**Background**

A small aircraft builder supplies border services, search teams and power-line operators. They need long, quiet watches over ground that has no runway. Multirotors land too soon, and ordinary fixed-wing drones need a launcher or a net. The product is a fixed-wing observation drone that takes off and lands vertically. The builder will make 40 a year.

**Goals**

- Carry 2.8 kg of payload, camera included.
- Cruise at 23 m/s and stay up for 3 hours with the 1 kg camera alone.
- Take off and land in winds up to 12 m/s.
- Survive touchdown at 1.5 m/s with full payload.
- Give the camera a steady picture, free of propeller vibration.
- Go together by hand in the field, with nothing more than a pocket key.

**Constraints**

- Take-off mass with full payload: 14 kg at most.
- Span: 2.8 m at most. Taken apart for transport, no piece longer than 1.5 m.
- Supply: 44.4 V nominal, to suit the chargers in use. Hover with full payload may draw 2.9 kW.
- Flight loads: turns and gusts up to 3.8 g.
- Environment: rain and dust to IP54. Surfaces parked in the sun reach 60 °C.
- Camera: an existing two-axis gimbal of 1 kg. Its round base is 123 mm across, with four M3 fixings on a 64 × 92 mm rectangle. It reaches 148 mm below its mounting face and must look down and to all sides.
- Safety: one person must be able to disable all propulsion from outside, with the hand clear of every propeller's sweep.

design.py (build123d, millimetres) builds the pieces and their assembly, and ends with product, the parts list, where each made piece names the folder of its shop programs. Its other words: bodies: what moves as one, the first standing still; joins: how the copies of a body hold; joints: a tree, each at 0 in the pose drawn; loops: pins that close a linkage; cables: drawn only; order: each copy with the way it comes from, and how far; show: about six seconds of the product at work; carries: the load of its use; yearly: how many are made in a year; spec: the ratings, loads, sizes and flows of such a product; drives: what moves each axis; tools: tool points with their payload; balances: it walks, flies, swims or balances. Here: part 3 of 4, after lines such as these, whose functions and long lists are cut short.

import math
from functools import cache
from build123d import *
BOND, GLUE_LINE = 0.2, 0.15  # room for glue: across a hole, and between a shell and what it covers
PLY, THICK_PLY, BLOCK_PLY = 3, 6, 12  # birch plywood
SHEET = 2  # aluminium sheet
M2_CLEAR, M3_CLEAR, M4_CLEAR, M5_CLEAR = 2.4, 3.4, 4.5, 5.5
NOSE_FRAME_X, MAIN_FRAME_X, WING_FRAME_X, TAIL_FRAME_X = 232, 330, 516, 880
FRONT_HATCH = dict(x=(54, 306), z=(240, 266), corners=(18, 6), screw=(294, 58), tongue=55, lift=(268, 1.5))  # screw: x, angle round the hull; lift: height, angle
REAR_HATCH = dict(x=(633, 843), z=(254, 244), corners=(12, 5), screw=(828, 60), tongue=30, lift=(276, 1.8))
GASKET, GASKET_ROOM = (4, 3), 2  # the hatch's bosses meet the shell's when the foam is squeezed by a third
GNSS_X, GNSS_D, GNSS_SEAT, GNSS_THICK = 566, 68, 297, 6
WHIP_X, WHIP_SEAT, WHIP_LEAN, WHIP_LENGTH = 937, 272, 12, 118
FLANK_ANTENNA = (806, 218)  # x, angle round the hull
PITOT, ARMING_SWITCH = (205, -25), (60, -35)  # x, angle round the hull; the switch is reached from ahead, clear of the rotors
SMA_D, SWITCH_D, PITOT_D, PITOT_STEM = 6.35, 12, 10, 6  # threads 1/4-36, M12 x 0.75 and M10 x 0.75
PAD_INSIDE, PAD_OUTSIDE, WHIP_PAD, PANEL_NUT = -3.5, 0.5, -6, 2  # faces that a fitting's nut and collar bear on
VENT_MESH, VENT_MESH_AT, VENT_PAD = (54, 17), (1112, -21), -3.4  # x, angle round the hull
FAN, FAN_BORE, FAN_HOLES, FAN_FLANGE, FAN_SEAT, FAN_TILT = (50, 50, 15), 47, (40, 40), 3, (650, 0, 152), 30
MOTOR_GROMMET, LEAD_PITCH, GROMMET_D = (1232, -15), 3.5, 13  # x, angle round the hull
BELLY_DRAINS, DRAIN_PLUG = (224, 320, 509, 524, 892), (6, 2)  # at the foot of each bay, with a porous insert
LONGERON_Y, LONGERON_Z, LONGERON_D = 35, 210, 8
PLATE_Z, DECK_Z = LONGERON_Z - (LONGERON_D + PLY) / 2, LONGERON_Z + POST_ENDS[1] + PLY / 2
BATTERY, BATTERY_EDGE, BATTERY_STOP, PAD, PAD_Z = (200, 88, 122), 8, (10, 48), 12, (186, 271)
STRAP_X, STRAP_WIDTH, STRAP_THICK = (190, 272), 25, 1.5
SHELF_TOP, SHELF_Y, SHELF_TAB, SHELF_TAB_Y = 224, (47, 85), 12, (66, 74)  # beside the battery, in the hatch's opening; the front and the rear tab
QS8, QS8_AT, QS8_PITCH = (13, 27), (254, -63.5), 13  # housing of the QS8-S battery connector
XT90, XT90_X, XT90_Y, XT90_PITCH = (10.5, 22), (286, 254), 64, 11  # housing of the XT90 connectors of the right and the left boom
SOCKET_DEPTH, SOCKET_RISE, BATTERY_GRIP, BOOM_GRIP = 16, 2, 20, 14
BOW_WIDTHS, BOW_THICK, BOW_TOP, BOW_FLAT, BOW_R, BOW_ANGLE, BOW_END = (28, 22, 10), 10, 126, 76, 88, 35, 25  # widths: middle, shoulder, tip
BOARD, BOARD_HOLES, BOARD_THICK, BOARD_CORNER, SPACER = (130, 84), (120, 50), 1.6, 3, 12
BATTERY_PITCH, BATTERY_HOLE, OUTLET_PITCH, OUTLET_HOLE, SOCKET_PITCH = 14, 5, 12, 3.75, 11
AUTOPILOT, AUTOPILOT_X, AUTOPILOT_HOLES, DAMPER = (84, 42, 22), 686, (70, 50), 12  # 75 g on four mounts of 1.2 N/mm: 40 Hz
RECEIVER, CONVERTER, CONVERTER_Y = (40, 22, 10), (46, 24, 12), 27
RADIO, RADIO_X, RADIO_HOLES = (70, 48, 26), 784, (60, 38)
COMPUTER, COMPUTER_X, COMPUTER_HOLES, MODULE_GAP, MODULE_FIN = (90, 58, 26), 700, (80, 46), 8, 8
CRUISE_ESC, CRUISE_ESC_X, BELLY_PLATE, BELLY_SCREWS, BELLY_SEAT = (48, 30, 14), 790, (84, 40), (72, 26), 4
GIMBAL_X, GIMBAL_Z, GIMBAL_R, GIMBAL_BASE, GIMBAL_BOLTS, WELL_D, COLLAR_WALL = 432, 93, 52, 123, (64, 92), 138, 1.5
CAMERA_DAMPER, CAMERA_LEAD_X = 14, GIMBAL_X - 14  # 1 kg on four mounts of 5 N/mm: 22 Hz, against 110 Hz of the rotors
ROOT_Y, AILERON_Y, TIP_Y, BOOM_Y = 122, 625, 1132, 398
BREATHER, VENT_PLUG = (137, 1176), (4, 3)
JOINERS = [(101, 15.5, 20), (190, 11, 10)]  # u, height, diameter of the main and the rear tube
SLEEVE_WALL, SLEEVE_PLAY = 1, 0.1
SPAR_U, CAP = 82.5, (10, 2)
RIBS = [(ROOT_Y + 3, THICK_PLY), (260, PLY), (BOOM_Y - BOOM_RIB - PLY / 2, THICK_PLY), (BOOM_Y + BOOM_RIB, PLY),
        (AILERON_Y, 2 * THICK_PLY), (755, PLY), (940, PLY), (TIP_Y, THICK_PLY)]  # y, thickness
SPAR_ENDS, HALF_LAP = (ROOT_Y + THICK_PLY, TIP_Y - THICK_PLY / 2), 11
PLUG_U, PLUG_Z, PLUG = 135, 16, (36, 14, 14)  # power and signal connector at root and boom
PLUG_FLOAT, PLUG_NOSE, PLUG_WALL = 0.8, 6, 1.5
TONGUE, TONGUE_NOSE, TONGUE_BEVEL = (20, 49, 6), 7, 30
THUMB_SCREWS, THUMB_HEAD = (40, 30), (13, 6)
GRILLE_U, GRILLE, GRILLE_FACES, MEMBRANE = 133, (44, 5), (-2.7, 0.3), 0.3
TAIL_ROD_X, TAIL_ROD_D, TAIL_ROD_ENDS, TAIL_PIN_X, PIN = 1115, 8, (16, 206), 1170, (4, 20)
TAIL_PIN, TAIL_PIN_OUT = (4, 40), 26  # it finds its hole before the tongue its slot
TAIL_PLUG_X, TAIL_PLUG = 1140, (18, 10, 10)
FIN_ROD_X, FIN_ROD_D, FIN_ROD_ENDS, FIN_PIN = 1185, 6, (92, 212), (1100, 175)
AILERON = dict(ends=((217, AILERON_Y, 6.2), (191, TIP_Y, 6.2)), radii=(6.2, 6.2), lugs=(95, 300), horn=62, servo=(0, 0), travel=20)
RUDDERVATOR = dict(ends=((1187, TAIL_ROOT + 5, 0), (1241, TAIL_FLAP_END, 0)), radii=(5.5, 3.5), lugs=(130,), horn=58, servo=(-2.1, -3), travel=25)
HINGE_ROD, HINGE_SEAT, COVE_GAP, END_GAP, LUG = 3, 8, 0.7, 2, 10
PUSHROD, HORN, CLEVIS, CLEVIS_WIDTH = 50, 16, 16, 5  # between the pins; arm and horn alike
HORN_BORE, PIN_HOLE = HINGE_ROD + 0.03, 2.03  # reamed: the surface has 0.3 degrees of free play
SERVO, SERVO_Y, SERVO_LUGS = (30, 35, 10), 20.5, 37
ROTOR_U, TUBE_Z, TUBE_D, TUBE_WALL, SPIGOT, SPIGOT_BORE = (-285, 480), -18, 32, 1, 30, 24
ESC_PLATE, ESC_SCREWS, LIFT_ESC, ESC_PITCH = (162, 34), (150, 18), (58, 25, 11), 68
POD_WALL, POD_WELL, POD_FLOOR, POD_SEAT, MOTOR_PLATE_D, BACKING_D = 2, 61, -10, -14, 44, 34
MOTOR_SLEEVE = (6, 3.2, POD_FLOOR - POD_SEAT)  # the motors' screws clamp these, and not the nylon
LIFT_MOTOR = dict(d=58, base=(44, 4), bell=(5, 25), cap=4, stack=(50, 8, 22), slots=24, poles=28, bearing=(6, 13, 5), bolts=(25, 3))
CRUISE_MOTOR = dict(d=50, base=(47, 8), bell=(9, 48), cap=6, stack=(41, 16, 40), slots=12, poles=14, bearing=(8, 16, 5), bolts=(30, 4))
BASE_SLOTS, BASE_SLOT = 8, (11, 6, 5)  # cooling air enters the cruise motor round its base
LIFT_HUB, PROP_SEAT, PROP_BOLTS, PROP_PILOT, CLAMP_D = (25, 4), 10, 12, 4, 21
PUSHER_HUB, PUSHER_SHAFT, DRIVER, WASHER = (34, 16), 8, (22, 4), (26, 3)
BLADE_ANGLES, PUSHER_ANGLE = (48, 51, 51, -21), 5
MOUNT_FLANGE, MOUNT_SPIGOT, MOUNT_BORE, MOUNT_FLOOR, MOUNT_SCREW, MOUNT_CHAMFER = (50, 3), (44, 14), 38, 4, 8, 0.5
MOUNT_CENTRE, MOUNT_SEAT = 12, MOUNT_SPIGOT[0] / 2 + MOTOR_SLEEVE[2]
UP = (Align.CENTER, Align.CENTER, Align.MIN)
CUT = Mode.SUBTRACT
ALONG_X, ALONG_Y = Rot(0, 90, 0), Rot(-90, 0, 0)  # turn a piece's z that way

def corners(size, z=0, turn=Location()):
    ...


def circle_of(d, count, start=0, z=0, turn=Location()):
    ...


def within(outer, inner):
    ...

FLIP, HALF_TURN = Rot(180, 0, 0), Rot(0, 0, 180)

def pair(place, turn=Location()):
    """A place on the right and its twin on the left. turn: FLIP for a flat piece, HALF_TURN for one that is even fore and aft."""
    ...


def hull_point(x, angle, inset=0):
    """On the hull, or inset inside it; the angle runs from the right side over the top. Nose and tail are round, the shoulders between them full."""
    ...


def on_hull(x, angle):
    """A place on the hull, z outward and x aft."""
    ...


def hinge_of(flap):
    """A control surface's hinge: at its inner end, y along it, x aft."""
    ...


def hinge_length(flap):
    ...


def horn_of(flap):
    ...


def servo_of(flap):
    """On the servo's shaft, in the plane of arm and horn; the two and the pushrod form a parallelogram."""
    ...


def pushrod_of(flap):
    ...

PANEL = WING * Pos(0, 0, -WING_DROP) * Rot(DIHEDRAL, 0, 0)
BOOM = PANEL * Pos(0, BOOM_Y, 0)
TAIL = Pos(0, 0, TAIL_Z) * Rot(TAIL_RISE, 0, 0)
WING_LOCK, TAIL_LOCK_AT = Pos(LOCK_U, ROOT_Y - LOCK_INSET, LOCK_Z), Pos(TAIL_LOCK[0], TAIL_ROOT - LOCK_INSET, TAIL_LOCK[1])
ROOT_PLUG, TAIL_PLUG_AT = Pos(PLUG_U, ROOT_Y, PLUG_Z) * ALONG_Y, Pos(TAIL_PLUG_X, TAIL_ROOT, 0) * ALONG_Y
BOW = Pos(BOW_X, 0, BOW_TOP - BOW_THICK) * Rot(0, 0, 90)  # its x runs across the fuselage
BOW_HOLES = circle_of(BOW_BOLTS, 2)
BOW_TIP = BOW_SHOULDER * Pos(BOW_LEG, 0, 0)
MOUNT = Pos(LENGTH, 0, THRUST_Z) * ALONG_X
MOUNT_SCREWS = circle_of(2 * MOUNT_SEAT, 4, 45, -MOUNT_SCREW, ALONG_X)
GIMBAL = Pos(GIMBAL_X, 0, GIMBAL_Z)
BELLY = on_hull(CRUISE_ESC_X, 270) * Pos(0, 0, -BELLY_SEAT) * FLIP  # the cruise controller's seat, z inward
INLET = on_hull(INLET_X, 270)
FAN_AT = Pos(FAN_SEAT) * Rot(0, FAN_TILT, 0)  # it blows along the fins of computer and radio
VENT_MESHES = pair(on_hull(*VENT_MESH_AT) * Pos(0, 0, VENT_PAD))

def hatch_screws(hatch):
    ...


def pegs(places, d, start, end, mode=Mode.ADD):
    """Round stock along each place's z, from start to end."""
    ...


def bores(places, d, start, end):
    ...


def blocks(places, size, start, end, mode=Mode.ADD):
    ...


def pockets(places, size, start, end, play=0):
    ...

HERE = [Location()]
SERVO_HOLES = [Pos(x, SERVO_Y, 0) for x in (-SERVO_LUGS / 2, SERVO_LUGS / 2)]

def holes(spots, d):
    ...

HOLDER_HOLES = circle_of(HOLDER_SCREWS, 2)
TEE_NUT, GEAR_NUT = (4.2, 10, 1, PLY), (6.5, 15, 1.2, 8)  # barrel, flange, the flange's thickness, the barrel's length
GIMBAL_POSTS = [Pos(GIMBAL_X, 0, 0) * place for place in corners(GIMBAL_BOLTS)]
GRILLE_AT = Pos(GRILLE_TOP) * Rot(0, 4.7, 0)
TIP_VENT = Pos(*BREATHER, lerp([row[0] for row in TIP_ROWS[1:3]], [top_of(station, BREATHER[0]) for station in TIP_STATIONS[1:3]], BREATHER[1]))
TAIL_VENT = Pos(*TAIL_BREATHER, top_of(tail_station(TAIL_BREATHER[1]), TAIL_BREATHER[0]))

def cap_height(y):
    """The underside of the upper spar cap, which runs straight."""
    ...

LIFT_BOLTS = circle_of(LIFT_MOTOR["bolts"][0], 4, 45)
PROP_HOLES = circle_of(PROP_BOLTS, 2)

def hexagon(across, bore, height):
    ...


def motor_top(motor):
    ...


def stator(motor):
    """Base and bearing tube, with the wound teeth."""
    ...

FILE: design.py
def bell(motor):
    """The flux ring with its magnets."""
    low, high = motor["bell"]
    with BuildPart() as part:
        pegs(HERE, motor["d"], low, high)
        bores(HERE, motor["d"] - 4, low, high)
        blocks(circle_of(motor["d"] - 5.2, motor["poles"]), (2, 2.2 * motor["stack"][0] / motor["poles"]), *motor["stack"][1:])
    return part.part


def bell_cap(motor, spokes):
    """The bell's end with the shaft."""
    r, low, top = motor["d"] / 2, motor["bell"][1], motor_top(motor)
    with BuildPart(mode=Mode.PRIVATE) as part:
        with BuildSketch(Plane.XZ):
            Polygon((0, low), (r, low), (r, low + 1), (0.72 * r, top), (0, top), align=None)
        revolve()
        bores(circle_of(1.3 * r, spokes), 0.26 * r, low, top)
        pegs(HERE, motor["bearing"][0] - 0.02, 0.5, low)
    return part.part


@cache
def make_lift_stator():
    return stator(LIFT_MOTOR)


@cache
def make_lift_bell():
    return bell(LIFT_MOTOR)


LIFT_SEAT = motor_top(LIFT_MOTOR) + PROP_SEAT


@cache
def make_lift_cap():
    top = motor_top(LIFT_MOTOR)
    with BuildPart() as part:
        add(bell_cap(LIFT_MOTOR, 6))
        pegs(HERE, CLAMP_D, top, LIFT_SEAT)
        pegs(HERE, PROP_PILOT, top, LIFT_SEAT + LIFT_HUB[1] + SHEET)
        bores(PROP_HOLES, 3, LIFT_SEAT - 7, LIFT_SEAT)  # M3
    return part.part


@cache
def make_cruise_stator():
    base_d, base_h = CRUISE_MOTOR["base"]
    with BuildPart() as part:
        add(stator(CRUISE_MOTOR))
        pockets(circle_of(base_d, BASE_SLOTS), BASE_SLOT[:2], base_h - BASE_SLOT[2], base_h)
    return part.part


@cache
def make_cruise_bell():
    with BuildPart() as part:
        add(bell(CRUISE_MOTOR))
        add(bell_cap(CRUISE_MOTOR, 5))
    return part.part


PUSHER_SEAT = motor_top(CRUISE_MOTOR) + DRIVER[1]
PUSHER_STUD = PUSHER_HUB[1] + WASHER[1] + 12


@cache
def make_propeller_driver():
    with BuildPart() as part:
        pegs(HERE, DRIVER[0], -DRIVER[1], 0)
        pockets(circle_of(DRIVER[0] - 4, 18, turn=Rot(45, 0, 0)), (7, 1), -0.5, 0.5)  # the knurl bites into the hub
        pegs(HERE, PUSHER_SHAFT, 0, PUSHER_STUD)  # M8
        chamfer(part.edges().filter_by(GeomType.CIRCLE).sort_by(Axis.Z)[-1], 0.8)
    return part.part


@cache
def make_servo_case():
    with BuildPart() as part:
        with Locations((0, SERVO_Y, 0)):
            Box(*SERVO)
        fillet(part.edges().filter_by(Axis.Y), 1)
        blocks([Pos(0, SERVO_Y, 0)], (SERVO_LUGS + 6, 7), 1, 3)
        bores(SERVO_HOLES, M2_CLEAR, 0, 4)
        bores([ALONG_Y], 5.04, 0, 10)
    return part.part


@cache
def make_servo_arm():
    with BuildPart() as part:
        with BuildSketch(Plane.XZ):
            Circle(4)
            Polygon((-3.6, 0), (-2.4, -HORN), (2.4, -HORN), (3.6, 0), align=None)
            with Locations((0, -HORN)):
                Circle(2.7)
            holes([(0, -HORN)], PIN_HOLE)
        extrude(amount=SHEET / 2, both=True)
        pegs([ALONG_Y], 7, 0, SERVO_Y - SERVO[1] / 2 - 0.1)
        pegs([ALONG_Y], 5, 0, 9.9)
    return part.part


def casing(size, edge=3):
    with BuildSketch(mode=Mode.PRIVATE) as plan:
        RectangleRounded(size[0], size[1], edge)
    extrude(plan.sketch, size[2])


def fins(size, count):
    pockets([Pos(0, (k - (count - 1) / 2) * 4.5, 0) for k in range(count)], (size[0] + 1, 3), size[2] - MODULE_FIN, size[2])


def socket_at(size, side, k):
    """On the floor of a box's socket, x outward. side is the angle round z, and k is -1, 0 or 1."""
    return Rot(0, 0, side) * Pos(size[side // 90 % 2] / 2 - 3, k * SOCKET_PITCH, size[2] * 0.55)

def sockets(size):
    pockets([socket_at(size, side, k) * Pos(3, 0, 0) for side in (0, 90, 180, 270) for k in (-1, 0, 1)], (6, 8), -2.5, 2.5)


@cache
def make_autopilot():
    with BuildPart() as part:
        casing(AUTOPILOT)
        casing((AUTOPILOT[0], AUTOPILOT_HOLES[1] + 8, 2))
        pockets(corners(AUTOPILOT_HOLES), (8, 8), 2, 40)
        bores(corners(AUTOPILOT_HOLES), M3_CLEAR, 0, 2)
        blocks(HERE, (36, 36), AUTOPILOT[2], AUTOPILOT[2] + 10)
        sockets(AUTOPILOT)
        pockets([socket_at(AUTOPILOT, 270, -2) * Pos(3, 0, 0)], (6, 8), -2.5, 2.5)  # for the reserve supply
    return part.part


def module(size, bolts, count):
    with BuildPart() as part:
        casing(size)
        fins(size, count)
        sockets(size)
        bores(corners(bolts), 3, 0, 8)  # M3
    return part.part


@cache
def make_radio():
    return module(RADIO, RADIO_HOLES, 9)


@cache
def make_computer():
    return module(COMPUTER, COMPUTER_HOLES, 11)


@cache
def make_receiver():
    with BuildPart() as part:
        casing(RECEIVER, 2)
        pockets([socket_at(RECEIVER, 180, 0) * Pos(3, 0, 0)], (6, 8), -2.5, 2.5)
    return part.part


@cache
def make_converter():
    with BuildPart() as part:
        casing(CONVERTER, 2)
        pockets([socket_at(CONVERTER, side, k) * Pos(3, 0, 0) for side, k in ((180, 0), (90, -1), (90, 0), (90, 1))], (6, 8), -2.5, 2.5)
    return part.part


@cache
def make_fan():  # frame and impeller in one
    with BuildPart() as part:
        casing((*FAN[:2], FAN_FLANGE))
        pegs(HERE, FAN_BORE + 2.6, 0, FAN[2])
        bores(HERE, FAN_BORE, 0, FAN[2])
        pegs(HERE, 24, 1, FAN[2])
        blocks([Rot(0, 0, turn) for turn in (45, -45)], (FAN_BORE + 1, 2), FAN[2] - 1.5, FAN[2])
        blocks(circle_of(33, 7, z=7, turn=Rot(45, 0, 0)), (12, 11), -0.4, 0.4)
        bores(corners(FAN_HOLES), M3_CLEAR, 0, FAN_FLANGE)
    return part.part


def controller(size):
    """Its transistors lie on its flat underside."""
    with BuildPart() as part:
        casing(size, 2)
    return part.part


@cache
def make_lift_controller():
    return controller(LIFT_ESC)


@cache
def make_cruise_controller():
    return controller(CRUISE_ESC)


AIRSPEED = (20, 18, 10)


@cache
def make_airspeed_sensor():
    with BuildPart() as part:
        casing(AIRSPEED, 2)
        pegs([Pos(x, 0, 0) for x in (-4, 4)], 3, 0, AIRSPEED[2] + 5)
    return part.part


@cache
def make_battery():
    with BuildPart() as part:
        Box(*BATTERY, align=UP)
        fillet(part.edges().filter_by(Axis.X), BATTERY_EDGE)
    return part.part


@cache
def make_strap():
    with BuildPart() as part:
        for grow, mode in ((STRAP_THICK, Mode.ADD), (0, CUT)):
            with BuildSketch(Plane.YZ) as loop:
                with Locations((0, (BATTERY[2] - PLY) / 2)):
                    Rectangle(BATTERY[1] + 2 * grow, BATTERY[2] + PLY + 2 * grow)
                fillet(loop.vertices().group_by(Axis.Y)[-1], BATTERY_EDGE + grow)
            extrude(amount=STRAP_WIDTH / 2, both=True, mode=mode)
    return part.part


def receptacle(size):
    """Its face is z = 0, its body below."""
    with BuildPart() as part:
        blocks(HERE, size, -size[2], 0)
        pockets(HERE, size, -PLUG_NOSE - 0.2, 0, -2 * PLUG_WALL)
        chamfer(part.faces().sort_by(Axis.Z)[-1].inner_wires()[0].edges(), 0.7)
    return part.part


def connector(size, play):
    """Its body stands on z = 0, its nose goes into the receptacle."""
    with BuildPart() as part:
        blocks(HERE, size, 0, size[2])
        blocks(HERE, [side - 2 * (PLUG_WALL + play) for side in size[:2]], -PLUG_NOSE, 0)
        chamfer(part.edges().group_by(Axis.Z)[0], 1)
    return part.part


@cache
def make_battery_socket():
    return receptacle((*QS8, SOCKET_DEPTH))


@cache
def make_battery_plug():
    return connector((*QS8, BATTERY_GRIP), 0.1)


@cache
def make_boom_socket():
    return receptacle((*XT90, SOCKET_DEPTH))


@cache
def make_boom_plug():
    return connector((*XT90, BOOM_GRIP), 0.1)


@cache
def make_harness_socket():
    return receptacle(PLUG)


@cache
def make_harness_plug():
    return connector(PLUG, PLUG_FLOAT)


@cache
def make_tail_socket():
    return receptacle(TAIL_PLUG)


@cache
def make_tail_plug():
    return connector(TAIL_PLUG, PLUG_FLOAT)


@cache
def make_satellite_antenna():
    with BuildPart() as part:
        pegs(HERE, GNSS_D, 0, GNSS_THICK)
        fillet(part.edges().filter_by(GeomType.CIRCLE).sort_by(Axis.Z)[-1], 2)
        pegs(HERE, 9, -6, 0)
    return part.part


WHIP_AXIS = Pos(0, 0, 8) * Rot(0, WHIP_LEAN, 0)
SMA_END, SWITCH_END, PITOT_END, NIPPLE = -7, -15, -9, 3  # how far each reaches into the hull
PITOT_NIPPLES = [Pos(x, 0, PITOT_END) for x in (-2.5, 2.5)]  # static and total pressure


@cache
def make_whip_base():  # SMA bulkhead
    with BuildPart() as part:
        add(hexagon(8, 1, 8))
        pegs(HERE, SMA_D, WHIP_PAD - PANEL_NUT - 2, 8)
    return part.part


@cache
def make_whip():
    with BuildPart() as part:
        pegs([WHIP_AXIS], 3, -2, WHIP_LENGTH)
        blocks(HERE, (20, 20), -5, 8, CUT)
    return part.part


@cache
def make_whip_cap():
    with BuildPart() as part:
        pegs([WHIP_AXIS], 19, WHIP_LENGTH, WHIP_LENGTH + 14)
        fillet(part.edges().filter_by(GeomType.CIRCLE), 4)
    return part.part


@cache
def make_flank_antenna():  # SMA bulkhead with an elbow; it hangs plumb
    down = Plane((0, 0, 9), z_dir=Plane(on_hull(*FLANK_ANTENNA)).to_local_coords(hull_point(*FLANK_ANTENNA) - (0, 0, 1))).location
    with BuildPart() as part:
        pegs(HERE, SMA_D, SMA_END, PAD_OUTSIDE)
        pegs(HERE, 11, PAD_OUTSIDE, 14)
        pegs([down], 8, 0, 22)
        pegs([down], 5, 0, 62)
    return part.part


@cache
def make_pitot():
    with BuildPart() as part:
        pegs(HERE, PITOT_STEM, 0, 24)
        pegs(HERE, PITOT_D, PITOT_END, PAD_OUTSIDE)
        pegs(HERE, PITOT_D + 4, PAD_OUTSIDE, 3)
        pegs(PITOT_NIPPLES, 3, -NIPPLE, 0)
        pegs([Pos(0, 0, 20) * Rot(0, -83, 0)], 4, 0, 85)
        bores([Pos(0, 0, 20) * Rot(0, -83, 0)], 1.5, 0, 85)
        bores(PITOT_NIPPLES, 1.5, -NIPPLE, 2)
    return part.part


@cache
def make_arming_switch():
    with BuildPart() as part:
        pegs(HERE, SWITCH_D, SWITCH_END, PAD_OUTSIDE)
        pegs(HERE, SWITCH_D + 3, PAD_OUTSIDE, 2.5)
        pegs(HERE, 8, 0, 4)
    return part.part


GIMBAL_TOP, GIMBAL_FLANGE = PLATE_Z - PLY / 2 - CAMERA_DAMPER - GIMBAL_Z, 4
YOKE_TOP, BALL_WIDTH, LENS_X = GIMBAL_R + 19, 76, -41


@cache
def make_camera_base():
    with BuildPart() as part:
        pegs(HERE, GIMBAL_BASE, GIMBAL_TOP - GIMBAL_FLANGE, GIMBAL_TOP)
        pegs(HERE, 92, YOKE_TOP + 0.2, GIMBAL_TOP)
        bores(corners(GIMBAL_BOLTS), M3_CLEAR, 0, GIMBAL_TOP)
        bores(HERE, 30.06, 0, YOKE_TOP + 12)
    return part.part


@cache
def make_camera_yoke():
    with BuildPart() as part:
        with BuildSketch(Plane.XZ):
            Circle(22)
            Polygon((-22, 0), (22, 0), (17, YOKE_TOP - 4), (-17, YOKE_TOP - 4), align=None)
        extrude(amount=GIMBAL_R, both=True)
        pockets(HERE, (60, BALL_WIDTH + 0.4), -30, GIMBAL_R + 2)
        pegs(HERE, 86, GIMBAL_R + 2, YOKE_TOP)
        pegs(HERE, 30, YOKE_TOP, YOKE_TOP + 11.8)
        bores([ALONG_Y], 16.06, -GIMBAL_R + 5, GIMBAL_R - 5)
    return part.part


LENSES = [(Pos(LENS_X, 9, 6) * Rot(0, -90, 0), 36), (Pos(LENS_X, -17, -12) * Rot(0, -90, 0), 19)]  # zoom and thermal


@cache
def make_camera_ball():
    with BuildPart() as part:
        Sphere(GIMBAL_R, rotation=(90, 0, 0))
        blocks([Pos(LENS_X + 50, 0, 0)], (100, BALL_WIDTH), -60, 60, Mode.INTERSECT)
        pegs([ALONG_Y], 16, -GIMBAL_R + 5.2, GIMBAL_R - 5.2)
        for place, d in LENSES:
            bores([place], d, -4, 0)
    return part.part


# ---------------------------------------------------------------- where the copies stand

def flat_at(z):
    return Pos(0, 0, z)


RIB_PLACES = [[place for layer in ((-0.5, 0.5) if thickness > THICK_PLY else (0,)) for place in pair(PANEL * Pos(0, y + layer * THICK_PLY, 0) * Rot(90, 0, 0), FLIP)]
              for y, thickness in RIBS]
CAP_MIDDLE = sum(SPAR_ENDS) / 2
CAP_SLOPE = math.degrees(math.atan2(cap_height(SPAR_ENDS[1]) - cap_height(SPAR_ENDS[0]), SPAR_ENDS[1] - SPAR_ENDS[0]))
JOINER_HALVES = [RIBS[3][0] - PLY / 2 - 0.5, RIBS[2][0] + THICK_PLY / 2 - 0.2]  # both pass the inner boom rib; the outer one and the hardpoint stop them
SLEEVE_START = ROOT_Y + 0.3
FUSELAGE_SLEEVE = 2 * (ROOT_Y - 0.7)
CARBON = {  # bought tubes and rods: diameter, bore, length
    "Longeron": (LONGERON_D, LONGERON_D - 2, TAIL_FRAME_X - MAIN_FRAME_X + THICK_PLY),
    "Fin rod": (FIN_ROD_D, FIN_ROD_D - 2, FIN_ROD_ENDS[1] - FIN_ROD_ENDS[0]),
    "Tail rod": (TAIL_ROD_D, TAIL_ROD_D - 2, TAIL_ROD_ENDS[1] - TAIL_ROD_ENDS[0]),
    "Main joiner": (JOINERS[0][2], JOINERS[0][2] - 4, 2 * JOINER_HALVES[0]),
    "Rear joiner": (JOINERS[1][2], JOINERS[1][2] - 2, 2 * JOINER_HALVES[1]),
    **{f"{which} {where} sleeve": (d + 2 * SLEEVE_WALL, d + SLEEVE_PLAY, length)
       for which, (_, _, d), half in zip(("Main", "Rear"), JOINERS, JOINER_HALVES) for where, length in (("centre", FUSELAGE_SLEEVE), ("wing", half - SLEEVE_START))},
    "Aileron rod": (HINGE_ROD, 0, round(hinge_length(AILERON)) + 2 * HINGE_SEAT - 1),
    "Ruddervator rod": (HINGE_ROD, 0, round(hinge_length(RUDDERVATOR)) + HINGE_SEAT + 4)}
BOOMS = pair(BOOM)
PODS = [boom * Pos(u, 0, TUBE_Z) * Rot(0, 0, turn) for u, turn in zip(ROTOR_U, (0, 180)) for boom in BOOMS]  # front right, front left, rear right, rear left
MOTORS = [pod * flat_at(POD_FLOOR + SHEET) for pod in PODS]
ROTORS = [motor * Rot(0, 0, angle) for motor, angle in zip(MOTORS, BLADE_ANGLES)]
HUBS = [rotor * flat_at(LIFT_SEAT + LIFT_HUB[1] / 2) for rotor in ROTORS]
CRUISE = MOUNT * flat_at(MOUNT_FLANGE[1]) * Rot(0, 0, 45)
PUSHER = MOUNT * flat_at(MOUNT_FLANGE[1]) * Rot(0, 0, -PUSHER_ANGLE)
FLAPS = [(PANEL, AILERON), (TAIL, RUDDERVATOR)]


def at_flaps(place_of, turn=Location()):
    """Right and left aileron, right and left ruddervator."""
    return [place for frame, flap in FLAPS for place in pair(frame * place_of(flap), turn)]


SERVOS, PUSHRODS, HINGES = at_flaps(servo_of, HALF_TURN), at_flaps(pushrod_of), at_flaps(hinge_of)
CLEVISES = within(PUSHRODS, [Location(), Pos(PUSHROD, 0, 0) * HALF_TURN])
ROD_LENGTH = PUSHROD - 2 * CLEVIS + 12
LOCKS = pair(PANEL * WING_LOCK, HALF_TURN) + pair(TAIL * TAIL_LOCK_AT, HALF_TURN)
BOOM_PLUGS = [boom * Pos(PLUG_U, 0, 0) * FLIP for boom in BOOMS]
HATCH_SCREWS = hatch_screws(FRONT_HATCH) + hatch_screws(REAR_HATCH)
HOLDER_AT = Pos(*QS8_AT, SHELF_TOP + PLY / 2)
TEE_NUTS = within(GIMBAL_POSTS, [flat_at(PLATE_Z + PLY / 2)]) + within([Pos(*QS8_AT, SHELF_TOP - THICK_PLY) * FLIP], HOLDER_HOLES)
BATTERY_PLUG = Pos(*QS8_AT, SHELF_TOP + PLY + SOCKET_RISE)
BOOM_SOCKETS = [Pos(x, XT90_Y, SHELF_TOP + SOCKET_RISE) for x in XT90_X]
BOW_SCREWS = within([BOW], BOW_HOLES)
FEET = [BOW * turn * BOW_TIP * Rot(0, -90, 0) for turn in (Location(), HALF_TURN)]
FAN_SCREWS = within([FAN_AT], corners(FAN_HOLES, FAN_FLANGE))
GROMMET_AT = on_hull(*MOTOR_GROMMET) * flat_at(PAD_INSIDE)
BOARD_Z, DECK_TOP, DECK_UNDER = PLATE_Z + PLY / 2 + SPACER, DECK_Z + PLY / 2, DECK_Z - PLY / 2
COMPUTER_AT, RADIO_AT = (Pos(x, 0, DECK_UNDER - MODULE_GAP) * FLIP for x in (COMPUTER_X, RADIO_X))
RECEIVER_AT, CONVERTER_AT = Pos(RADIO_X, 0, DECK_TOP), Pos(RADIO_X, CONVERTER_Y, DECK_TOP)
WHIP = Pos(WHIP_X, 0, WHIP_SEAT)
VENTS, DRAINS = pair(PANEL * TIP_VENT) + pair(TAIL * TAIL_VENT), [on_hull(x, 270) for x in BELLY_DRAINS]
AIRSPEED_AT = Pos(NOSE_FRAME_X - THICK_PLY / 2, 64, 206) * Rot(0, -90, 0)


# ---------------------------------------------------------------- pieces

def made(names, material, finish, **more):
    return {name: {"folder": name.lower().replace(" ", "_"), "material": material, "finish": finish, **more} for name in names}


def bought(what, material, finish, grams, **more):
    return {"bought": what, "material": material, "finish": finish, "grams": grams, **more}


def threads(places, d, start, end, male=False):
    pitch = {2: 0.4, 3: 0.5, 4: 0.7, 5: 0.8, 8: 1.25, SMA_D: 0.706, PITOT_D: 0.75, SWITCH_D: 0.75}[d]
    return [{"male": male, "d": d, "pitch": pitch, "from": point(place * flat_at(start)), "to": point(place * flat_at(end))} for place in places]


def point(place):
    return [round(v, 3) for v in place.position]


def way(place, local=(0, 0, 1)):
    """A direction of a place, in the product's frame."""
    return [round(v, 5) for v in (place * Pos(local)).position - place.position]


def carbon(what, section, length):
    return bought(f"carbon fibre {what}, {length:.0f} long", "carbon fibre", "black plastic", round(section * length * 0.00155, 1))


def copy_of(name, *numbers):
    return [f"{name}-{n}" for n in numbers]


def own(k, *names):
    """The k-th copy of each of these."""
    return [f"{name}-{k + 1}" for name in names]


def share(name, k, each):
    """The k-th set of a piece that comes in sets."""
    return copy_of(name, *range(k * each + 1, (k + 1) * each + 1))


SIDES = ["Right", "Left"]
HANDED = ["inner skin", "inner lower skin", "outer skin", "outer lower skin", "tip", "aileron", "tail panel", "ruddervator"]
RIB_NAMES = ["Root rib", "Inner rib", "Inner boom rib", "Outer boom rib", "Splice rib", "Servo rib", "Outer rib", "Tip rib"]
ALUMINIUM = "aluminium 6061-T6"
LIFT_UNIT, CRUISE_UNIT = "brushless outrunner motor 5014, 240 rpm/V, 44.4 V 1600 W", "brushless outrunner motor 4125, 230 rpm/V, 44.4 V 1800 W"
SERVO_UNIT, CAMERA_UNIT = "splash-proof thin wing servo 30 x 35 x 10, steel gears, plug-in lead, 12 V 0.8 A, 1 N m", "gimbal camera with pan and tilt motor, 40x zoom and thermal, 15 V 15 W"
WHIP_UNIT = "whip antenna 1.4 GHz with SMA bulkhead"

PIECES = {
    **made(["Nose shell", "Centre shell", "Tail shell", "Front hatch", "Rear hatch", "Camera collar", "Fin", "Saddle", "Pod", "Servo cover"], "PA12", "white paint"),
    **made([f"{side} {name}" for side in SIDES for name in HANDED], "PA12", "white paint"),
    **made([f"{side} servo frame" for side in SIDES] + ["Deck cradle"], "PA12", "white plastic"),
    **made(["Grille"], "PA12", "black paint"),
    **made(["Scoop"], "PA12", "dark grey paint"),
    **made(["Nose frame", "Main frame", "Wing frame", "Tail frame", "Battery tray", "Payload plate", "Deck", *RIB_NAMES,
            "Spar web", "Front hardpoint", "Rear hardpoint", "Socket holder", "Battery stop", "Right shelf", "Left shelf", "Gear block", "Gusset"], "plywood", "birch"),
    **made(["Skid", "Horn", "Motor plate", "Backing plate", "Controller plate", "Belly plate", "Clamp plate", "Front bush", "Rear bush",
            "Propeller washer"], ALUMINIUM, "aluminium"),
    **made(["Landing bow"], "aluminium 7075-T6", "aluminium"),
    **made(["Front tube", "Rear tube"], ALUMINIUM, "white paint"),
    **made(["Tongue"], ALUMINIUM, "aluminium", threads=threads(HERE, 4, -TONGUE[2] / 2, TONGUE[2] / 2)),
    **made(["Bow pad"], "rubber", "black rubber"),
    **made(["Pusher mount"], ALUMINIUM, "aluminium", threads=threads(MOUNT_SCREWS, 3, MOUNT_BORE / 2 - MOUNT_SEAT, MOUNT_SPIGOT[0] / 2 - MOUNT_SEAT)),
    **made(["Battery pad", "Inlet filter", "Scoop filter"], "foam", "black foam"),
    **made(["Power board"], "FR4", "green plastic"),

    **{name: carbon(f"tube {d:g} x {bore:g}" if bore else f"rod {d:g}", math.pi * (d * d - bore * bore) / 4, length) for name, (d, bore, length) in CARBON.items()},
    "Spar cap": carbon(f"strip {CAP[0]} x {CAP[1]}", CAP[0] * CAP[1], SPAR_ENDS[1] - SPAR_ENDS[0]),

    # Screws in metal are set with thread locker; those that are opened in the field have a locking patch
    **{name: {"bought": standard} for standard, names in {
        "ISO7380 M3x5": ["Autopilot screw"], "ISO7380 M3x6": ["Board screw", "Damper screw"],
        "ISO7380 M3x8": ["Mount screw", "Spacer screw", "Deck screw"], "ISO7380 M3x10": ["Hatch screw", "Holder screw", "Propeller screw"],
        "ISO7380 M3x12": ["Lift motor screw"], "ISO7380 M3x16": ["Computer screw", "Radio screw"], "ISO7380 M5x25": ["Bow screw"], "ISO7089 M5": ["Bow washer"],
        "NYLON M3": ["Hatch washer"], "ISO4762 M2x5": ["Cover screw", "Clevis screw"], "ISO4762 M3x8": ["Camera screw"], "ISO4762 M4x10": ["Cruise motor screw"],
        "TAPPING 2.2x6.5": ["Servo screw"], "TAPPING 2.9x9.5": ["Plate screw", "Fan screw"],
        "INSERT M2x4": ["Cover insert"], "INSERT M3x6": ["Hatch insert", "Post insert"], "INSERT M5x10": ["Saddle insert"],
        "ISO2338 4x20": ["Locating pin"], "ISO2338 4x16": ["Boom key"], f"ROD M2x{ROD_LENGTH}": ["Pushrod"],
        "ISO4032 M2": ["Clevis nut"], "ISO4035 M10x0.75": ["Pitot nut"], "ISO7040 M8": ["Propeller nut"]}.items() for name in names},
    "Lock screw": bought("flat knurled screw DIN 653 M4 x 14, slotted, with locking patch", "stainless steel 303", "stainless steel", 6.5, threads=threads(HERE, 4, 0, -14, male=True)),
    **{f"{end} boom screw": bought(f"knurled socket screw M5 x {length} with locking patch", "stainless steel 303", "stainless steel", grams,
                                   threads=threads(HERE, 5, 18 - length, -length, male=True)) for end, length, grams in zip(("Front", "Rear"), THUMB_SCREWS, (11.5, 10))},
    "SMA nut": bought("panel nut 1/4-36", "brass C360", "brass", 0.4, threads=threads(HERE, SMA_D, 0, PANEL_NUT)),
    "Panel nut": bought("panel nut M12 x 0.75", "brass C360", "brass", 1, threads=threads(HERE, SWITCH_D, 0, PANEL_NUT)),
    **{f"{module} spacer": bought(f"plain spacer 6 x 3.2 x {MODULE_GAP}", ALUMINIUM, "aluminium", 0.4) for module in ("Computer", "Radio")},
    "Motor sleeve": bought("plain spacer {} x {} x {}".format(*MOTOR_SLEEVE), ALUMINIUM, "aluminium", 0.2),
    "Tail pin": bought("bullet-nosed dowel pin {} x {}".format(*TAIL_PIN), "stainless steel 303", "stainless steel", 3.7),
    "Camera grommet": bought(f"split rubber grommet {GROMMET_D}, for one lead", "rubber", "black rubber", 0.9),
    "Motor grommet": bought(f"split rubber grommet {GROMMET_D}, for three leads", "rubber", "black rubber", 0.9),
    "Vent mesh": bought("self-adhesive water-repellent polyester vent mesh {} x {}".format(*VENT_MESH), "PET", "black plastic", 0.2),
    **{f"{end} gasket": bought(f"self-adhesive EPDM foam strip {GASKET[0]} x {GASKET[1]}", "foam", "black foam", 1.5) for end in ("Front", "Rear")},
    "Vent membrane": bought(f"self-adhesive water-repellent polyester vent mesh {GRILLE[0]} x {GRILLE[1]}", "PET", "black plastic", 0.1),
    "Breather": bought(f"porous breather insert {VENT_PLUG[0]} x {VENT_PLUG[1]}", "sintered bronze", "dark grey plastic", 0.2),
    "Drain insert": bought("porous drain insert {} x {}".format(*DRAIN_PLUG), "sintered bronze", "dark grey plastic", 0.3),
    "Tee nut": bought("tee nut M3", "mild steel S235", "zinc steel", 0.8, threads=threads(HERE, 3, -TEE_NUT[3], TEE_NUT[2])),
    "Gear nut": bought("tee nut M5", "mild steel S235", "zinc steel", 2.5, threads=threads(HERE, 5, -GEAR_NUT[3], GEAR_NUT[2])),
    "Spacer": bought(f"hexagon spacer M3 x {SPACER}", "brass C360", "brass", 2, threads=threads(HERE, 3, 0, SPACER)),
    "Damper": bought(f"hollow silicone vibration mount {DAMPER} x {DAMPER}, 30 Shore A, 1.2 N/mm, M3 inside both ends", "silicone", "black rubber", 1.5,
                     threads=threads([Location(), flat_at(DAMPER) * FLIP], 3, 0, 3.5)),
    "Camera damper": bought(f"captive silicone vibration mount {CAMERA_DAMPER} x {CAMERA_DAMPER}, 5 N/mm, M3 stud and M3 inside", "silicone", "black rubber", 3.5,
                            threads=threads(HERE, 3, 0, 6, male=True) + threads(HERE, 3, -CAMERA_DAMPER, 5 - CAMERA_DAMPER)),
    "Clevis": bought("steel clevis M2 for a screwed pin", "mild steel S235", "zinc steel", 1.3,
                     threads=threads([ALONG_X], 2, 7.5, CLEVIS) + threads([ALONG_Y, ALONG_Y * FLIP], 2, (SHEET + BOND) / 2, CLEVIS_WIDTH / 2)),
    "Foot": bought(f"rubber ball foot for flat bar {BOW_WIDTHS[-1]} x {BOW_THICK}", "rubber", "black rubber", 7),
    "Strap": bought(f"hook-and-loop battery strap {STRAP_WIDTH} wide", "fabric", "black fabric", 12, flexible=True),

    "Lift stator": bought(LIFT_UNIT, "electrical steel M270-35A", "copper", 135, threads=threads(LIFT_BOLTS, 3, 0, LIFT_MOTOR["base"][1])),
    "Lift bearing": bought(LIFT_UNIT, "bearing steel 100Cr6", "steel", 2.7),
    "Lift bell": bought(LIFT_UNIT, "mild steel S235", "black paint", 67),
    "Lift cap": bought(LIFT_UNIT, ALUMINIUM, "aluminium", 28, threads=threads(PROP_HOLES, 3, LIFT_SEAT - 7, LIFT_SEAT)),
    "Anticlockwise propeller": bought("carbon propeller 16 x 8 inch, anticlockwise", "carbon fibre", "#2b2f36 plastic", 28),
    "Clockwise propeller": bought("carbon propeller 16 x 8 inch, clockwise", "carbon fibre", "#2b2f36 plastic", 28),
    "Pusher propeller": bought("balanced beech pusher propeller 15 x 10 inch", "beech", "#c07a38 varnish", 43),
    "Cruise stator": bought(CRUISE_UNIT, "electrical steel M270-35A", "black paint", 175, threads=threads(circle_of(CRUISE_MOTOR["bolts"][0], 4, 45), 4, 0, CRUISE_MOTOR["base"][1])),
    "Cruise bearing": bought(CRUISE_UNIT, "bearing steel 100Cr6", "steel", 4),
    "Cruise bell": bought(CRUISE_UNIT, "mild steel S235", "black paint", 135),
    "Propeller driver": bought(CRUISE_UNIT, ALUMINIUM, "aluminium", 12, threads=threads(HERE, PUSHER_SHAFT, PUSHER_STUD, 12, male=True)),
    "Servo case": bought(SERVO_UNIT, ALUMINIUM, "#a02020 paint", 27),
    "Servo arm": bought(SERVO_UNIT, ALUMINIUM, "aluminium", 1.5),
    "Lift controller": bought("potted brushless motor controller 12S 60 A with enable input and bullet plugs", ALUMINIUM, "black paint", 45),
    "Cruise controller": bought("potted brushless motor controller 12S 80 A with enable input and bullet plugs", ALUMINIUM, "black paint", 60),

    "Battery": bought("lithium-ion battery 12S 44.4 V 25 Ah 10C with 200 A fuse, protection board and thermistor", "PVC", "#2d4f8a plastic", 4500),
    "Battery socket": bought("QS8-S connector, male, 110 A, 180 A for a minute", "PA6", "black plastic", 14),
    "Battery plug": bought("QS8-S anti-spark connector, female, 110 A, 180 A for a minute", "PA6", "black plastic", 16),
    "Boom socket": bought("XT90 connector, male, 45 A, 90 A for a minute", "PA6", "yellow plastic", 7),
    "Boom plug": bought("XT90 connector, female, 45 A, 90 A for a minute", "PA6", "yellow plastic", 8),
    "Harness socket": bought(f"sealed keyed blind-mate socket, 2 x 80 A and 9 signal contacts, its insert floats {PLUG_FLOAT} each way", "PA6", "black plastic", 11),
    "Harness plug": bought("sealed keyed blind-mate plug, 2 x 80 A and 9 signal contacts", "PA6", "black plastic", 13),
    "Tail socket": bought(f"sealed keyed blind-mate socket, 3 x 5 A, its insert floats {PLUG_FLOAT} each way", "PA6", "black plastic", 2),
    "Tail plug": bought("sealed keyed blind-mate plug, 3 x 5 A", "PA6", "black plastic", 3),
    "Autopilot": bought("autopilot with twin inertial units, barometer, compass and a reserve supply inlet, 5 V 3 W", "ABS", "dark grey plastic", 75),
    "Converter": bought("dual step-down converter, 18 to 100 V in, 12 V 5 A and 15 V 3 A out", "aluminium 6061-T6", "black plastic", 25),
    "Receiver": bought("remote control receiver 868 MHz with built-in antenna, 5 V", "ABS", "black plastic", 12),
    "Fan": bought("sealed fan 50 x 50 x 15, 12 V 2 W", "PBT-GF30", "black plastic", 24),
    "Radio": bought("data link radio 1.4 GHz, 12 V 10 W", ALUMINIUM, "black paint", 105, threads=threads(corners(RADIO_HOLES), 3, 0, 8)),
    "Computer": bought("embedded image computer, 15 V 15 W", ALUMINIUM, "aluminium", 150, threads=threads(corners(COMPUTER_HOLES), 3, 0, 8)),
    "Airspeed sensor": bought("differential pressure sensor, 5 V", "ABS", "black plastic", 5),
    "Pitot tube": bought("pitot-static tube on a stem, M10 x 0.75", "stainless steel 304", "stainless steel", 15, threads=threads(HERE, PITOT_D, 0, PITOT_END, male=True)),
    "Arming switch": bought(f"sealed latching push button {SWITCH_D} mm, 5 V", "PA6", "red plastic", 6, threads=threads(HERE, SWITCH_D, 0, SWITCH_END, male=True)),
    "Satellite antenna": bought("satellite receiver with patch antenna, 5 V", "ABS", "black plastic", 38),
    "Whip base": bought(WHIP_UNIT, "brass C360", "brass", 5, threads=threads(HERE, SMA_D, 0, WHIP_PAD - PANEL_NUT - 2, male=True)),
    "Whip": bought(WHIP_UNIT, "stainless steel 304", "dark grey paint", 5),
    "Whip cap": bought(WHIP_UNIT, "ABS", "red plastic", 3),
    "Flank antenna": bought("elbow antenna 1.4 GHz with SMA bulkhead", "ABS", "black plastic", 10, threads=threads(HERE, SMA_D, 0, SMA_END, male=True)),
    "Camera base": bought(CAMERA_UNIT, ALUMINIUM, "dark grey paint", 230),
    "Camera yoke": bought(CAMERA_UNIT, ALUMINIUM, "dark grey paint", 240),
    "Camera ball": bought(CAMERA_UNIT, ALUMINIUM, "grey paint", 520),
    "Zoom window": bought(CAMERA_UNIT, "glass", "#101828 plastic", 5),
    "Thermal window": bought(CAMERA_UNIT, "glass", "#404858 plastic", 3),
}

# ---------------------------------------------------------------- what moves

ROTOR_NAMES = ["front right rotor", "front left rotor", "rear right rotor", "rear left rotor"]
ROTOR_HANDS = [1, -1, -1, 1]
PROPELLERS = ["Anticlockwise propeller-1", "Clockwise propeller-1", "Clockwise propeller-2", "Anticlockwise propeller-2"]
SURFACES = [f"{side} {kind}" for kind in ("aileron", "ruddervator") for side in SIDES]
TRAVELS = [flap["travel"] for _, flap in FLAPS for side in SIDES]
SPANWISE = (0, 1, 0)

BODIES = {"airframe": ["Centre shell-1"], "pusher": ["Cruise bell-1", "Propeller driver-1", "Pusher propeller-1", "Propeller washer-1", "Propeller nut-1"],
          "camera yoke": ["Camera yoke-1"], "camera ball": ["Camera ball-1", "Zoom window-1", "Thermal window-1"]}
JOINTS, DRIVES, LOOPS = [], [], []


def hinge(name, on, moves, place, axis=(0, 0, 1), **more):
    JOINTS.append({"name": name, "type": "hinge", "on": on, "moves": moves, "at": point(place), "axis": way(place, axis), **more})


def drive(joint, fixed, moving, rated, peak, speed):
    DRIVES.append({"joint": joint, "by": [fixed, moving], "rated": rated, "peak": peak, "speed": speed})


# With the full payload a lift rotor hovers at 6600 rpm, 38 N and 0.85 N m; it is governed to 62 N at 8440 rpm and 1.4 N m.
# The pusher cruises at 23 m/s, 6300 rpm, 13 N and 0.6 N m; at 7500 rpm and 1.0 N m it gives 25 N, a climb of 1.8 m/s.
for k, name in enumerate(ROTOR_NAMES):
    BODIES[name] = [f"Lift bell-{k + 1}", f"Lift cap-{k + 1}", PROPELLERS[k], f"Clamp plate-{k + 1}", *share("Propeller screw", k, 2)]
    hinge(name, "airframe", name, MOTORS[k] * flat_at(LIFT_MOTOR["bell"][1] / 2))
    drive(name, f"Lift stator-{k + 1}", f"Lift bell-{k + 1}", 1.1, 2.0, 8440 * 6)
hinge("pusher", "airframe", "pusher", CRUISE * flat_at(CRUISE_MOTOR["bell"][1] / 2))
drive("pusher", "Cruise stator-1", "Cruise bell-1", 1.2, 1.8, 8500 * 6)
for k, surface in enumerate(SURFACES):
    name, limits = surface.lower(), [-TRAVELS[k], TRAVELS[k]]
    BODIES[name] = [f"{surface}-1", f"Horn-{k + 1}"]
    BODIES[f"{name} arm"] = [f"Servo arm-{k + 1}"]
    BODIES[f"{name} pushrod"] = [f"Pushrod-{k + 1}", *share("Clevis", k, 2), *share("Clevis nut", k, 2), *share("Clevis screw", k, 2)]
    hinge(f"{name} servo", "airframe", f"{name} arm", SERVOS[k], way(Location(), (0, (-1) ** k, 0)), range=limits)
    hinge(f"{name} link", f"{name} arm", f"{name} pushrod", PUSHRODS[k], SPANWISE)
    hinge(name, "airframe", name, at_flaps(horn_of)[k], SPANWISE)
    LOOPS.append({"between": [f"{name} pushrod", name], "at": point(CLEVISES[2 * k + 1]), "axis": way(PUSHRODS[k], SPANWISE)})
    drive(f"{name} servo", f"Servo case-{k + 1}", f"Servo arm-{k + 1}", 0.5, 1.0, 400)
hinge("camera pan", "airframe", "camera yoke", GIMBAL * flat_at(YOKE_TOP))
hinge("camera tilt", "camera yoke", "camera ball", GIMBAL, SPANWISE, range=[-100, 20])
drive("camera pan", "Camera base-1", "Camera yoke-1", 0.1, 0.2, 120)
drive("camera tilt", "Camera yoke-1", "Camera ball-1", 0.08, 0.15, 120)

# ---------------------------------------------------------------- joins

JOINS = []


def join(how, first, *others):
    JOINS.extend([first, other, how] for other in others)


# The wings slide on the joiners, which carry their bending: 85 N m at 3.8 g. The sleeves are bonded on a jig that has the joiners' spacing
join("glue", "Main frame-1", "Longeron-1", "Longeron-2", "Battery tray-1", "Payload plate-1", "Battery pad-1", "Battery pad-2",
     "Right shelf-1", "Left shelf-1", "Gear block-1", "Gusset-1", "Gusset-2")
join("glue", "Wing frame-1", "Longeron-1", "Longeron-2", "Payload plate-1")
join("glue", "Tail frame-1", "Longeron-1", "Longeron-2")  # elastic polyurethane, in the pockets only: the nylon hull grows and shrinks along the carbon
join("glue", "Deck cradle-1", "Longeron-1", "Longeron-2", "Wing frame-1")
join("glue", "Gear block-1", "Gusset-1", "Gusset-2", "Centre shell-1", "Camera collar-1")
join("glue", "Centre shell-1", "Wing frame-1", "Nose shell-1", "Tail shell-1", "Main centre sleeve-1", "Rear centre sleeve-1",
     "Camera collar-1", "Harness socket-1", "Harness socket-2", "Rear gasket-1", "Scoop-1", "Drain insert-3", "Drain insert-4")
join("glue", "Scoop-1", "Scoop filter-1")
join("glue", "Nose shell-1", "Main frame-1", "Nose frame-1", "Front gasket-1", "Inlet filter-1", "Drain insert-1", "Drain insert-2")
join("glue", "Tail shell-1", "Tail frame-1", "Fin-1", "Fin rod-1", "Tail socket-1", "Tail socket-2", "Vent mesh-1", "Vent mesh-2", "Drain insert-5", *share("Motor sleeve", 4, 4))
join("glue", "Fin-1", "Fin rod-1", "Locating pin-1", "Skid-1")
join("glue", "Battery tray-1", "Nose frame-1", "Battery stop-1")
join("glue", "Nose frame-1", "Right shelf-1", "Left shelf-1")
join("glue", "Right shelf-1", "Boom socket-1", "Boom socket-2")
join("glue", "Payload plate-1", "Camera collar-1", "Gusset-1", "Gusset-2")
join("glue", "Landing bow-1", "Foot-1", "Foot-2")
join("glue", "Socket holder-1", "Battery socket-1")
join("glue", "Belly plate-1", "Cruise controller-1")  # heat-conducting tape
join("glue", "Nose frame-1", "Airspeed sensor-1")  # foam tape
join("glue", "Deck-1", "Receiver-1", "Converter-1")  # foam tape
join("glue", "Centre shell-1", "Satellite antenna-1")  # a ring of foam tape, which seals its hole
join("press", "Payload plate-1", *share("Tee nut", 0, 4))  # tee nuts hold by their prongs, and the screws draw them in
join("press", "Left shelf-1", "Tee nut-5", "Tee nut-6")
join("press", "Gear block-1", "Gear nut-1", "Gear nut-2")
join("press", "Nose shell-1", *share("Hatch insert", 0, 2))  # all inserts are knurled and melted in
join("press", "Centre shell-1", *share("Hatch insert", 1, 2))
join("press", "Deck cradle-1", *share("Post insert", 0, 4))
for k in range(4):
    join("glue", f"Pod-{k + 1}", *share("Motor sleeve", k, 4))
join("tie", "Battery-1", "Strap-1", "Strap-2")  # drawn tight through a buckle and closed by hook and loop
join("tie", "Battery tray-1", "Strap-1", "Strap-2")
join("press", "Battery socket-1", "Battery plug-1")  # its sprung contacts hold it, and a hand pulls it

for k, side in enumerate(SIDES):
    ribs, caps = own(k, *RIB_NAMES), copy_of("Spar cap", k + 1, k + 3)
    inner_skin, inner_lower, outer_skin, outer_lower, tail_panel = (f"{side} {name}-1" for name in (*HANDED[:4], "tail panel"))
    outer_ribs = [f"Splice rib-{k + 3}", *ribs[5:]]
    join("press", *own(k, "Boom socket", "Boom plug"))  # by its sprung contacts
    join("glue", *own(k, "Spar web", "Tongue"), *ribs, outer_ribs[0], *caps)
    join("glue", ribs[4], outer_ribs[0])
    join("glue", inner_lower, *ribs[:5], caps[0], inner_skin, *own(k, "Front hardpoint", "Rear hardpoint"))
    join("glue", inner_skin, *ribs[:5], caps[1], *own(k, "Grille"))
    join("glue", outer_lower, *outer_ribs, caps[0], outer_skin)
    join("glue", outer_skin, *outer_ribs, caps[1], *own(k, "Aileron rod"))
    join("glue", f"{side} tip-1", ribs[7], *own(k, "Breather"))
    join("glue", *own(k, "Grille", "Vent membrane"))
    join("glue", *own(k, "Main wing sleeve"), *ribs[:3])
    join("glue", *own(k, "Rear wing sleeve"), *ribs[:3])
    join("glue", *own(k, "Root rib", "Tongue", "Harness plug"))
    join("glue", *own(k, "Front hardpoint", "Front bush", "Inner boom rib", "Outer boom rib"))
    join("glue", *own(k, "Rear hardpoint", "Rear bush", "Inner boom rib", "Outer boom rib"), f"Harness socket-{k + 3}")
    join("glue", f"{side} servo frame-1", outer_lower, *outer_ribs[:2])
    join("press", f"{side} servo frame-1", *share("Cover insert", k, 4))
    join("press", tail_panel, *share("Cover insert", k + 2, 4))
    join("glue", tail_panel, *own(k, "Tail rod", "Tail pin", "Tail plug", "Ruddervator rod"), f"Tongue-{k + 3}", f"Breather-{k + 3}")
    join("glue", *own(k, "Saddle", "Front tube", "Rear tube", "Boom key"), f"Harness plug-{k + 3}")
    join("press", *own(k, "Saddle"), *share("Saddle insert", k, 2))
    join("glue", *own(k, "Front tube", "Pod"))
    join("glue", *own(k, "Rear tube"), f"Pod-{k + 3}")
    join("glue", *own(k, "Controller plate"), *share("Lift controller", k, 2))  # heat-conducting tape
for k, surface in enumerate(SURFACES):
    join("glue", f"{surface}-1", f"Horn-{k + 1}")

# ---------------------------------------------------------------- order of assembly

AFT, FORE, ABOVE, BELOW = [1, 0, 0], [-1, 0, 0], [0, 0, 1], [0, 0, -1]


def put(copies, source=None, travel=30, **more):
    step = {"put": [copies] if isinstance(copies, str) else copies, **more}
    return {**step, "from": source, "travel": travel} if source else step


def each(copies, places, local=(0, 0, 1), travel=20):
    """One step a copy, each along its own axis."""
    return [put(copy, way(place, local), travel) for copy, place in zip(copies, places)]


def group(name, steps, *args, **more):
    return [{"group": name, "steps": steps}, put("@" + name, *args, **more)]


def servo_steps(k):
    servo, name = SERVOS[k], SURFACES[k].lower()
    above, below = way(servo), way(servo, (0, 0, -1))
    ends = [step for name in ("Clevis nut", "Clevis") for step in each(share(name, k, 2), CLEVISES[2 * k:], FORE, 10)]
    return [put(share("Cover insert", k, 4), below, 10),
            *group(f"{name} servo", [put(f"Servo cover-{k + 1}"), put(copy_of("Servo case", k + 1) + copy_of("Servo arm", k + 1), above),
                                      put(share("Servo screw", k, 2), above, 10)], below),
            put(share("Cover screw", k, 4), below, 10),
            *group(f"{name} pushrod", [put(f"Pushrod-{k + 1}"), *ends], way(PUSHRODS[k], (0, 0, -1)), 15),
            put(share("Clevis screw", k, 2), way(PUSHRODS[k], SPANWISE), 10)]


def surface_steps(k, **more):
    return group(SURFACES[k].lower(), [put(f"{SURFACES[k]}-1"), put(f"Horn-{k + 1}", way(at_flaps(horn_of)[k], (0, 0, -1)), 15)], **more)


def wing_steps(k):
    side, panel, sign = SIDES[k], pair(PANEL)[k], (-1) ** k
    out, inward, above, below = (way(panel, v) for v in ((0, sign, 0), (0, -sign, 0), (0, 0, 1), (0, 0, -1)))
    along_hinge = way(HINGES[k], (0, sign, 0))
    ribs = own(k, *RIB_NAMES)
    return [put(f"Spar web-{k + 1}"), put(ribs[1:-1], above, 40), put(f"Splice rib-{k + 3}", above, 40),
            put(f"Spar cap-{k + 1}", below, 10), put(f"Spar cap-{k + 3}", above, 10),
            put(ribs[0], inward, 10), put(ribs[-1], out, 10),
            put([f"Front hardpoint-{k + 1}", f"Rear hardpoint-{k + 1}", f"{side} servo frame-1"], below, 20),
            put([f"Main wing sleeve-{k + 1}", f"Rear wing sleeve-{k + 1}"], [0, -sign, 0], 310),
            put([f"Tongue-{k + 1}", f"Harness plug-{k + 1}"], inward, 40),
            put([f"{side} inner lower skin-1", f"{side} outer lower skin-1"], below, 40), put([f"{side} inner skin-1", f"{side} outer skin-1"], above, 40),
            *surface_steps(k, source=way(HINGES[k], (1, 0, 0)), travel=70),
            put(f"Aileron rod-{k + 1}", along_hinge, 545), put(f"{side} tip-1", along_hinge, 15),
            put(own(k, "Front bush", "Rear bush", "Breather"), above, 40),
            *group(f"{side.lower()} grille", [put(f"Grille-{k + 1}"), put(f"Vent membrane-{k + 1}", below, 5)], way(pair(PANEL * GRILLE_AT)[k]), 10),
            put(f"Harness socket-{k + 3}", below, 20), *servo_steps(k)]


def tail_steps(k):
    inward = way(pair(TAIL)[k], (0, -(-1) ** k, 0))
    return [put(f"{SIDES[k]} tail panel-1"), *surface_steps(k + 2, path=[way(HINGES[k + 2], (8.5, 0, 0)), [70, 0, 0]]),
            put(f"Ruddervator rod-{k + 1}", way(HINGES[k + 2], (0, -(-1) ** k, 0)), 290),
            put([f"Tail rod-{k + 1}", f"Tail pin-{k + 1}", f"Tail plug-{k + 1}", f"Tongue-{k + 3}"], inward, 150),
            put(f"Breather-{k + 3}", way(VENTS[k + 2]), 10), *servo_steps(k + 2)]


def boom_steps(k):
    fore, aft, above, below = (way(BOOMS[k], v) for v in (FORE, AFT, ABOVE, BELOW))
    steps = [put(f"Saddle-{k + 1}"), put([*share("Saddle insert", k, 2), f"Harness plug-{k + 3}", f"Boom key-{k + 1}"], above, 20),
             *group(f"controllers {k + 1}", [put(f"Controller plate-{k + 1}"), put(share("Lift controller", k, 2), above, 10)], below, 20),
             put(share("Plate screw", k, 4), below, 12)]
    for n, tube_name, outward in ((k, "Front tube", fore), (k + 2, "Rear tube", aft)):
        motor = own(n, "Lift stator", "Lift bell", "Lift cap") + share("Lift bearing", n, 2)
        steps += [put(f"{tube_name}-{k + 1}", outward, 40), put(f"Pod-{n + 1}", outward, 40), put(share("Motor sleeve", n, 4), above),
                  put(f"Motor plate-{n + 1}", above), put(motor, above), put(f"Backing plate-{n + 1}", below, 10), put(share("Lift motor screw", n, 4), below, 15), put(PROPELLERS[n], above, 15),
                  put(f"Clamp plate-{n + 1}", above, 10), put(share("Propeller screw", n, 2), above, 15)]
    return steps


def hatch_step(name, hatch):
    height, angle = hatch["lift"]
    return put(name, turn={"at": [hatch["x"][0], 0, height], "axis": [0, -1, 0], "angle": angle}, path=[way(Rot(0, -hatch["tongue"], 0), (14, 0, 0)), [0, 0, 90]])


CHASSIS_STEPS = [
    put("Main frame-1"), put(share("Gusset", 0, 2), AFT), *group("gear block", [put("Gear block-1"), put(share("Gear nut", 0, 2), ABOVE, 10)], AFT, 30),
    put(share("Longeron", 0, 2), AFT), *group("payload plate", [put("Payload plate-1"), put(share("Tee nut", 0, 4), ABOVE, 10)], AFT, 30),
    put("Wing frame-1", AFT, 380), *group("cradle", [put("Deck cradle-1"), put(share("Post insert", 0, 4), ABOVE, 10)], AFT, 380),
    put(share("Battery pad", 0, 2), FORE),
    *group("battery bay", [put("Battery tray-1"), put("Battery stop-1", ABOVE, 10), put("Nose frame-1", BELOW, 100), put(["Right shelf-1", "Left shelf-1"], AFT, 10),
                           put(["Tee nut-5", "Tee nut-6"], BELOW, 10), put(share("Boom socket", 0, 2), ABOVE, 20), put("Airspeed sensor-1", FORE, 10)], FORE)]
FITTINGS = {"Pitot tube-1": on_hull(*PITOT), "Arming switch-1": on_hull(*ARMING_SWITCH), "Flank antenna-1": on_hull(*FLANK_ANTENNA), "Satellite antenna-1": Location()}
HOLDER_WAY = [[0, 0, 14], [0, 40, 0], [0, 0, 130]]
# All that follows goes in, and comes out, with the hull bonded shut
EQUIPMENT_STEPS = [
    *each(FITTINGS, FITTINGS.values()), put("Pitot nut-1", path=[way(on_hull(*PITOT), (0, 0, -13)), [0, -40, 0], [0, 0, 150]]),
    put("Panel nut-1", path=[way(on_hull(*ARMING_SWITCH), (0, 0, -18)), [60, -20, 20], [0, 0, 110]]),
    put("SMA nut-1", path=[way(on_hull(*FLANK_ANTENNA), (0, 0, -5)), [0, 40, 0], [0, 0, 150]]),
    put(["Whip base-1", "Whip-1", "Whip cap-1"], ABOVE, 15), put("SMA nut-2", path=[[0, 0, -30], [-150, 0, 0], [0, 0, 100]]),
    put("Camera grommet-1", BELOW, 90), put("Motor grommet-1", way(GROMMET_AT), 15),
    put("Fan-1", path=[way(FAN_AT, (0, 0, 30)), [20, 0, 0], [0, 0, 140]]), put(share("Fan screw", 0, 4), way(FAN_AT), 20),
    # The board goes in with its leads soldered on and its small plugs home; the leads' other ends lie under the hatches
    *group("power board", [put("Power board-1"), put(share("Spacer", 0, 4), BELOW, 10), put(share("Board screw", 0, 4), ABOVE, 10)],
           path=[[0, 0, 15], [-230, 0, 0], [0, 0, 130]]),
    put(share("Spacer screw", 0, 4), BELOW, 85), put(share("Boom plug", 0, 2), path=[[0, 0, 20], [-10, 0, 0], [0, 0, 80]]),
    *group("battery socket", [put("Socket holder-1"), put("Battery socket-1", ABOVE, 20)], path=HOLDER_WAY),
    put(share("Holder screw", 0, 2), ABOVE, 90),
    *group("deck", [put("Deck-1"), put(["Receiver-1", "Converter-1", *share("Damper", 0, 4)], ABOVE, 10), put(share("Damper screw", 0, 4), BELOW, 10),
                    put(share("Computer spacer", 0, 4) + share("Radio spacer", 0, 4), BELOW, 10), put(["Computer-1", "Radio-1"], BELOW, 10),
                    put(share("Computer screw", 0, 4) + share("Radio screw", 0, 4), ABOVE, 20),
                    put("Autopilot-1", ABOVE, 10), put(share("Autopilot screw", 0, 4), ABOVE, 25)], ABOVE, 130),
    put(share("Deck screw", 0, 4), ABOVE, 100),
    *group("cruise controller", [put("Belly plate-1"), put("Cruise controller-1", way(BELLY), 10)], way(BELLY, BELOW), 25),
    put(share("Plate screw", 2, 4), way(BELLY, BELOW), 12)]
ORDER = [
    put("Centre shell-1"), *group("chassis", CHASSIS_STEPS, path=[[-4, 0, 0], [-560, 0, 15]]), put("Tail frame-1", AFT, 15), put("Nose shell-1", FORE, 230),
    put(["Main centre sleeve-1", "Rear centre sleeve-1"], [0, 1, 0], 2 * ROOT_Y + 5), *each(share("Harness socket", 0, 2), pair(PANEL * ROOT_PLUG)),
    put("Camera collar-1", BELOW, 70), *each(share("Hatch insert", 0, 4), HATCH_SCREWS), put("Inlet filter-1", way(INLET), 15),
    put(["Front gasket-1", "Rear gasket-1"], ABOVE, 30),
    put("Scoop-1", BELOW, 15), put("Scoop filter-1", FORE, 15),
    *group("tail cone", [put("Tail shell-1"), *[put(mesh, path=[way(place, (0, 0, -7)), [-280, 0, 0]]) for mesh, place in zip(share("Vent mesh", 0, 2), VENT_MESHES)]], AFT, 25),
    *each(share("Tail socket", 0, 2), pair(TAIL * TAIL_PLUG_AT)), *each(share("Drain insert", 0, len(DRAINS)), DRAINS, travel=10),
    *group("fin", [put("Fin-1"), put(["Fin rod-1", "Locating pin-1"], ABOVE, 120), put("Skid-1", BELOW, 20)], BELOW, 50),
    *EQUIPMENT_STEPS,
    *group("cruise drive", [put("Pusher mount-1"), put(["Cruise stator-1", "Cruise bell-1", "Propeller driver-1", *share("Cruise bearing", 0, 2)], AFT, 10),
                            put(share("Cruise motor screw", 0, 4), FORE)], AFT, 20),
    *[step for copies in (share("Motor sleeve", 4, 4), share("Mount screw", 0, 4)) for step in each(copies, within([MOUNT], MOUNT_SCREWS), travel=12)],
    *group("landing bow", [put("Landing bow-1"), *each(share("Foot", 0, 2), FEET, BELOW, 30), put("Bow pad-1", ABOVE, 10)], BELOW, 30),
    put(share("Bow washer", 0, 2), BELOW, 10), put(share("Bow screw", 0, 2), BELOW, 30),
    put(share("Camera damper", 0, 4), BELOW, 90),
    put(["Camera base-1", "Camera yoke-1", "Camera ball-1", "Zoom window-1", "Thermal window-1"], BELOW, 70), put(share("Camera screw", 0, 4), BELOW, 70),
    put("Main joiner-1", [0, 1, 0], JOINER_HALVES[0] + ROOT_Y + 5), put("Rear joiner-1", [0, 1, 0], JOINER_HALVES[1] + ROOT_Y + 5)]
# In the field both wings go on before the booms: so the aircraft stands at every step
for k, side in enumerate(SIDES):
    ORDER += [*group(f"{side.lower()} wing", wing_steps(k), [0, (-1) ** k, 0], 330), put(f"Lock screw-{k + 1}", way(LOCKS[k]), 20)]
for k, side in enumerate(SIDES):
    ORDER += [*group(f"{side.lower()} boom", boom_steps(k), way(BOOMS[k], BELOW), 30), put(own(k, "Front boom screw", "Rear boom screw"), way(BOOMS[k]), 45),
              *group(f"{side.lower()} tail", tail_steps(k), way(pair(TAIL * ALONG_Y)[k]), 60), put(f"Lock screw-{k + 3}", way(LOCKS[k + 2]), 20)]
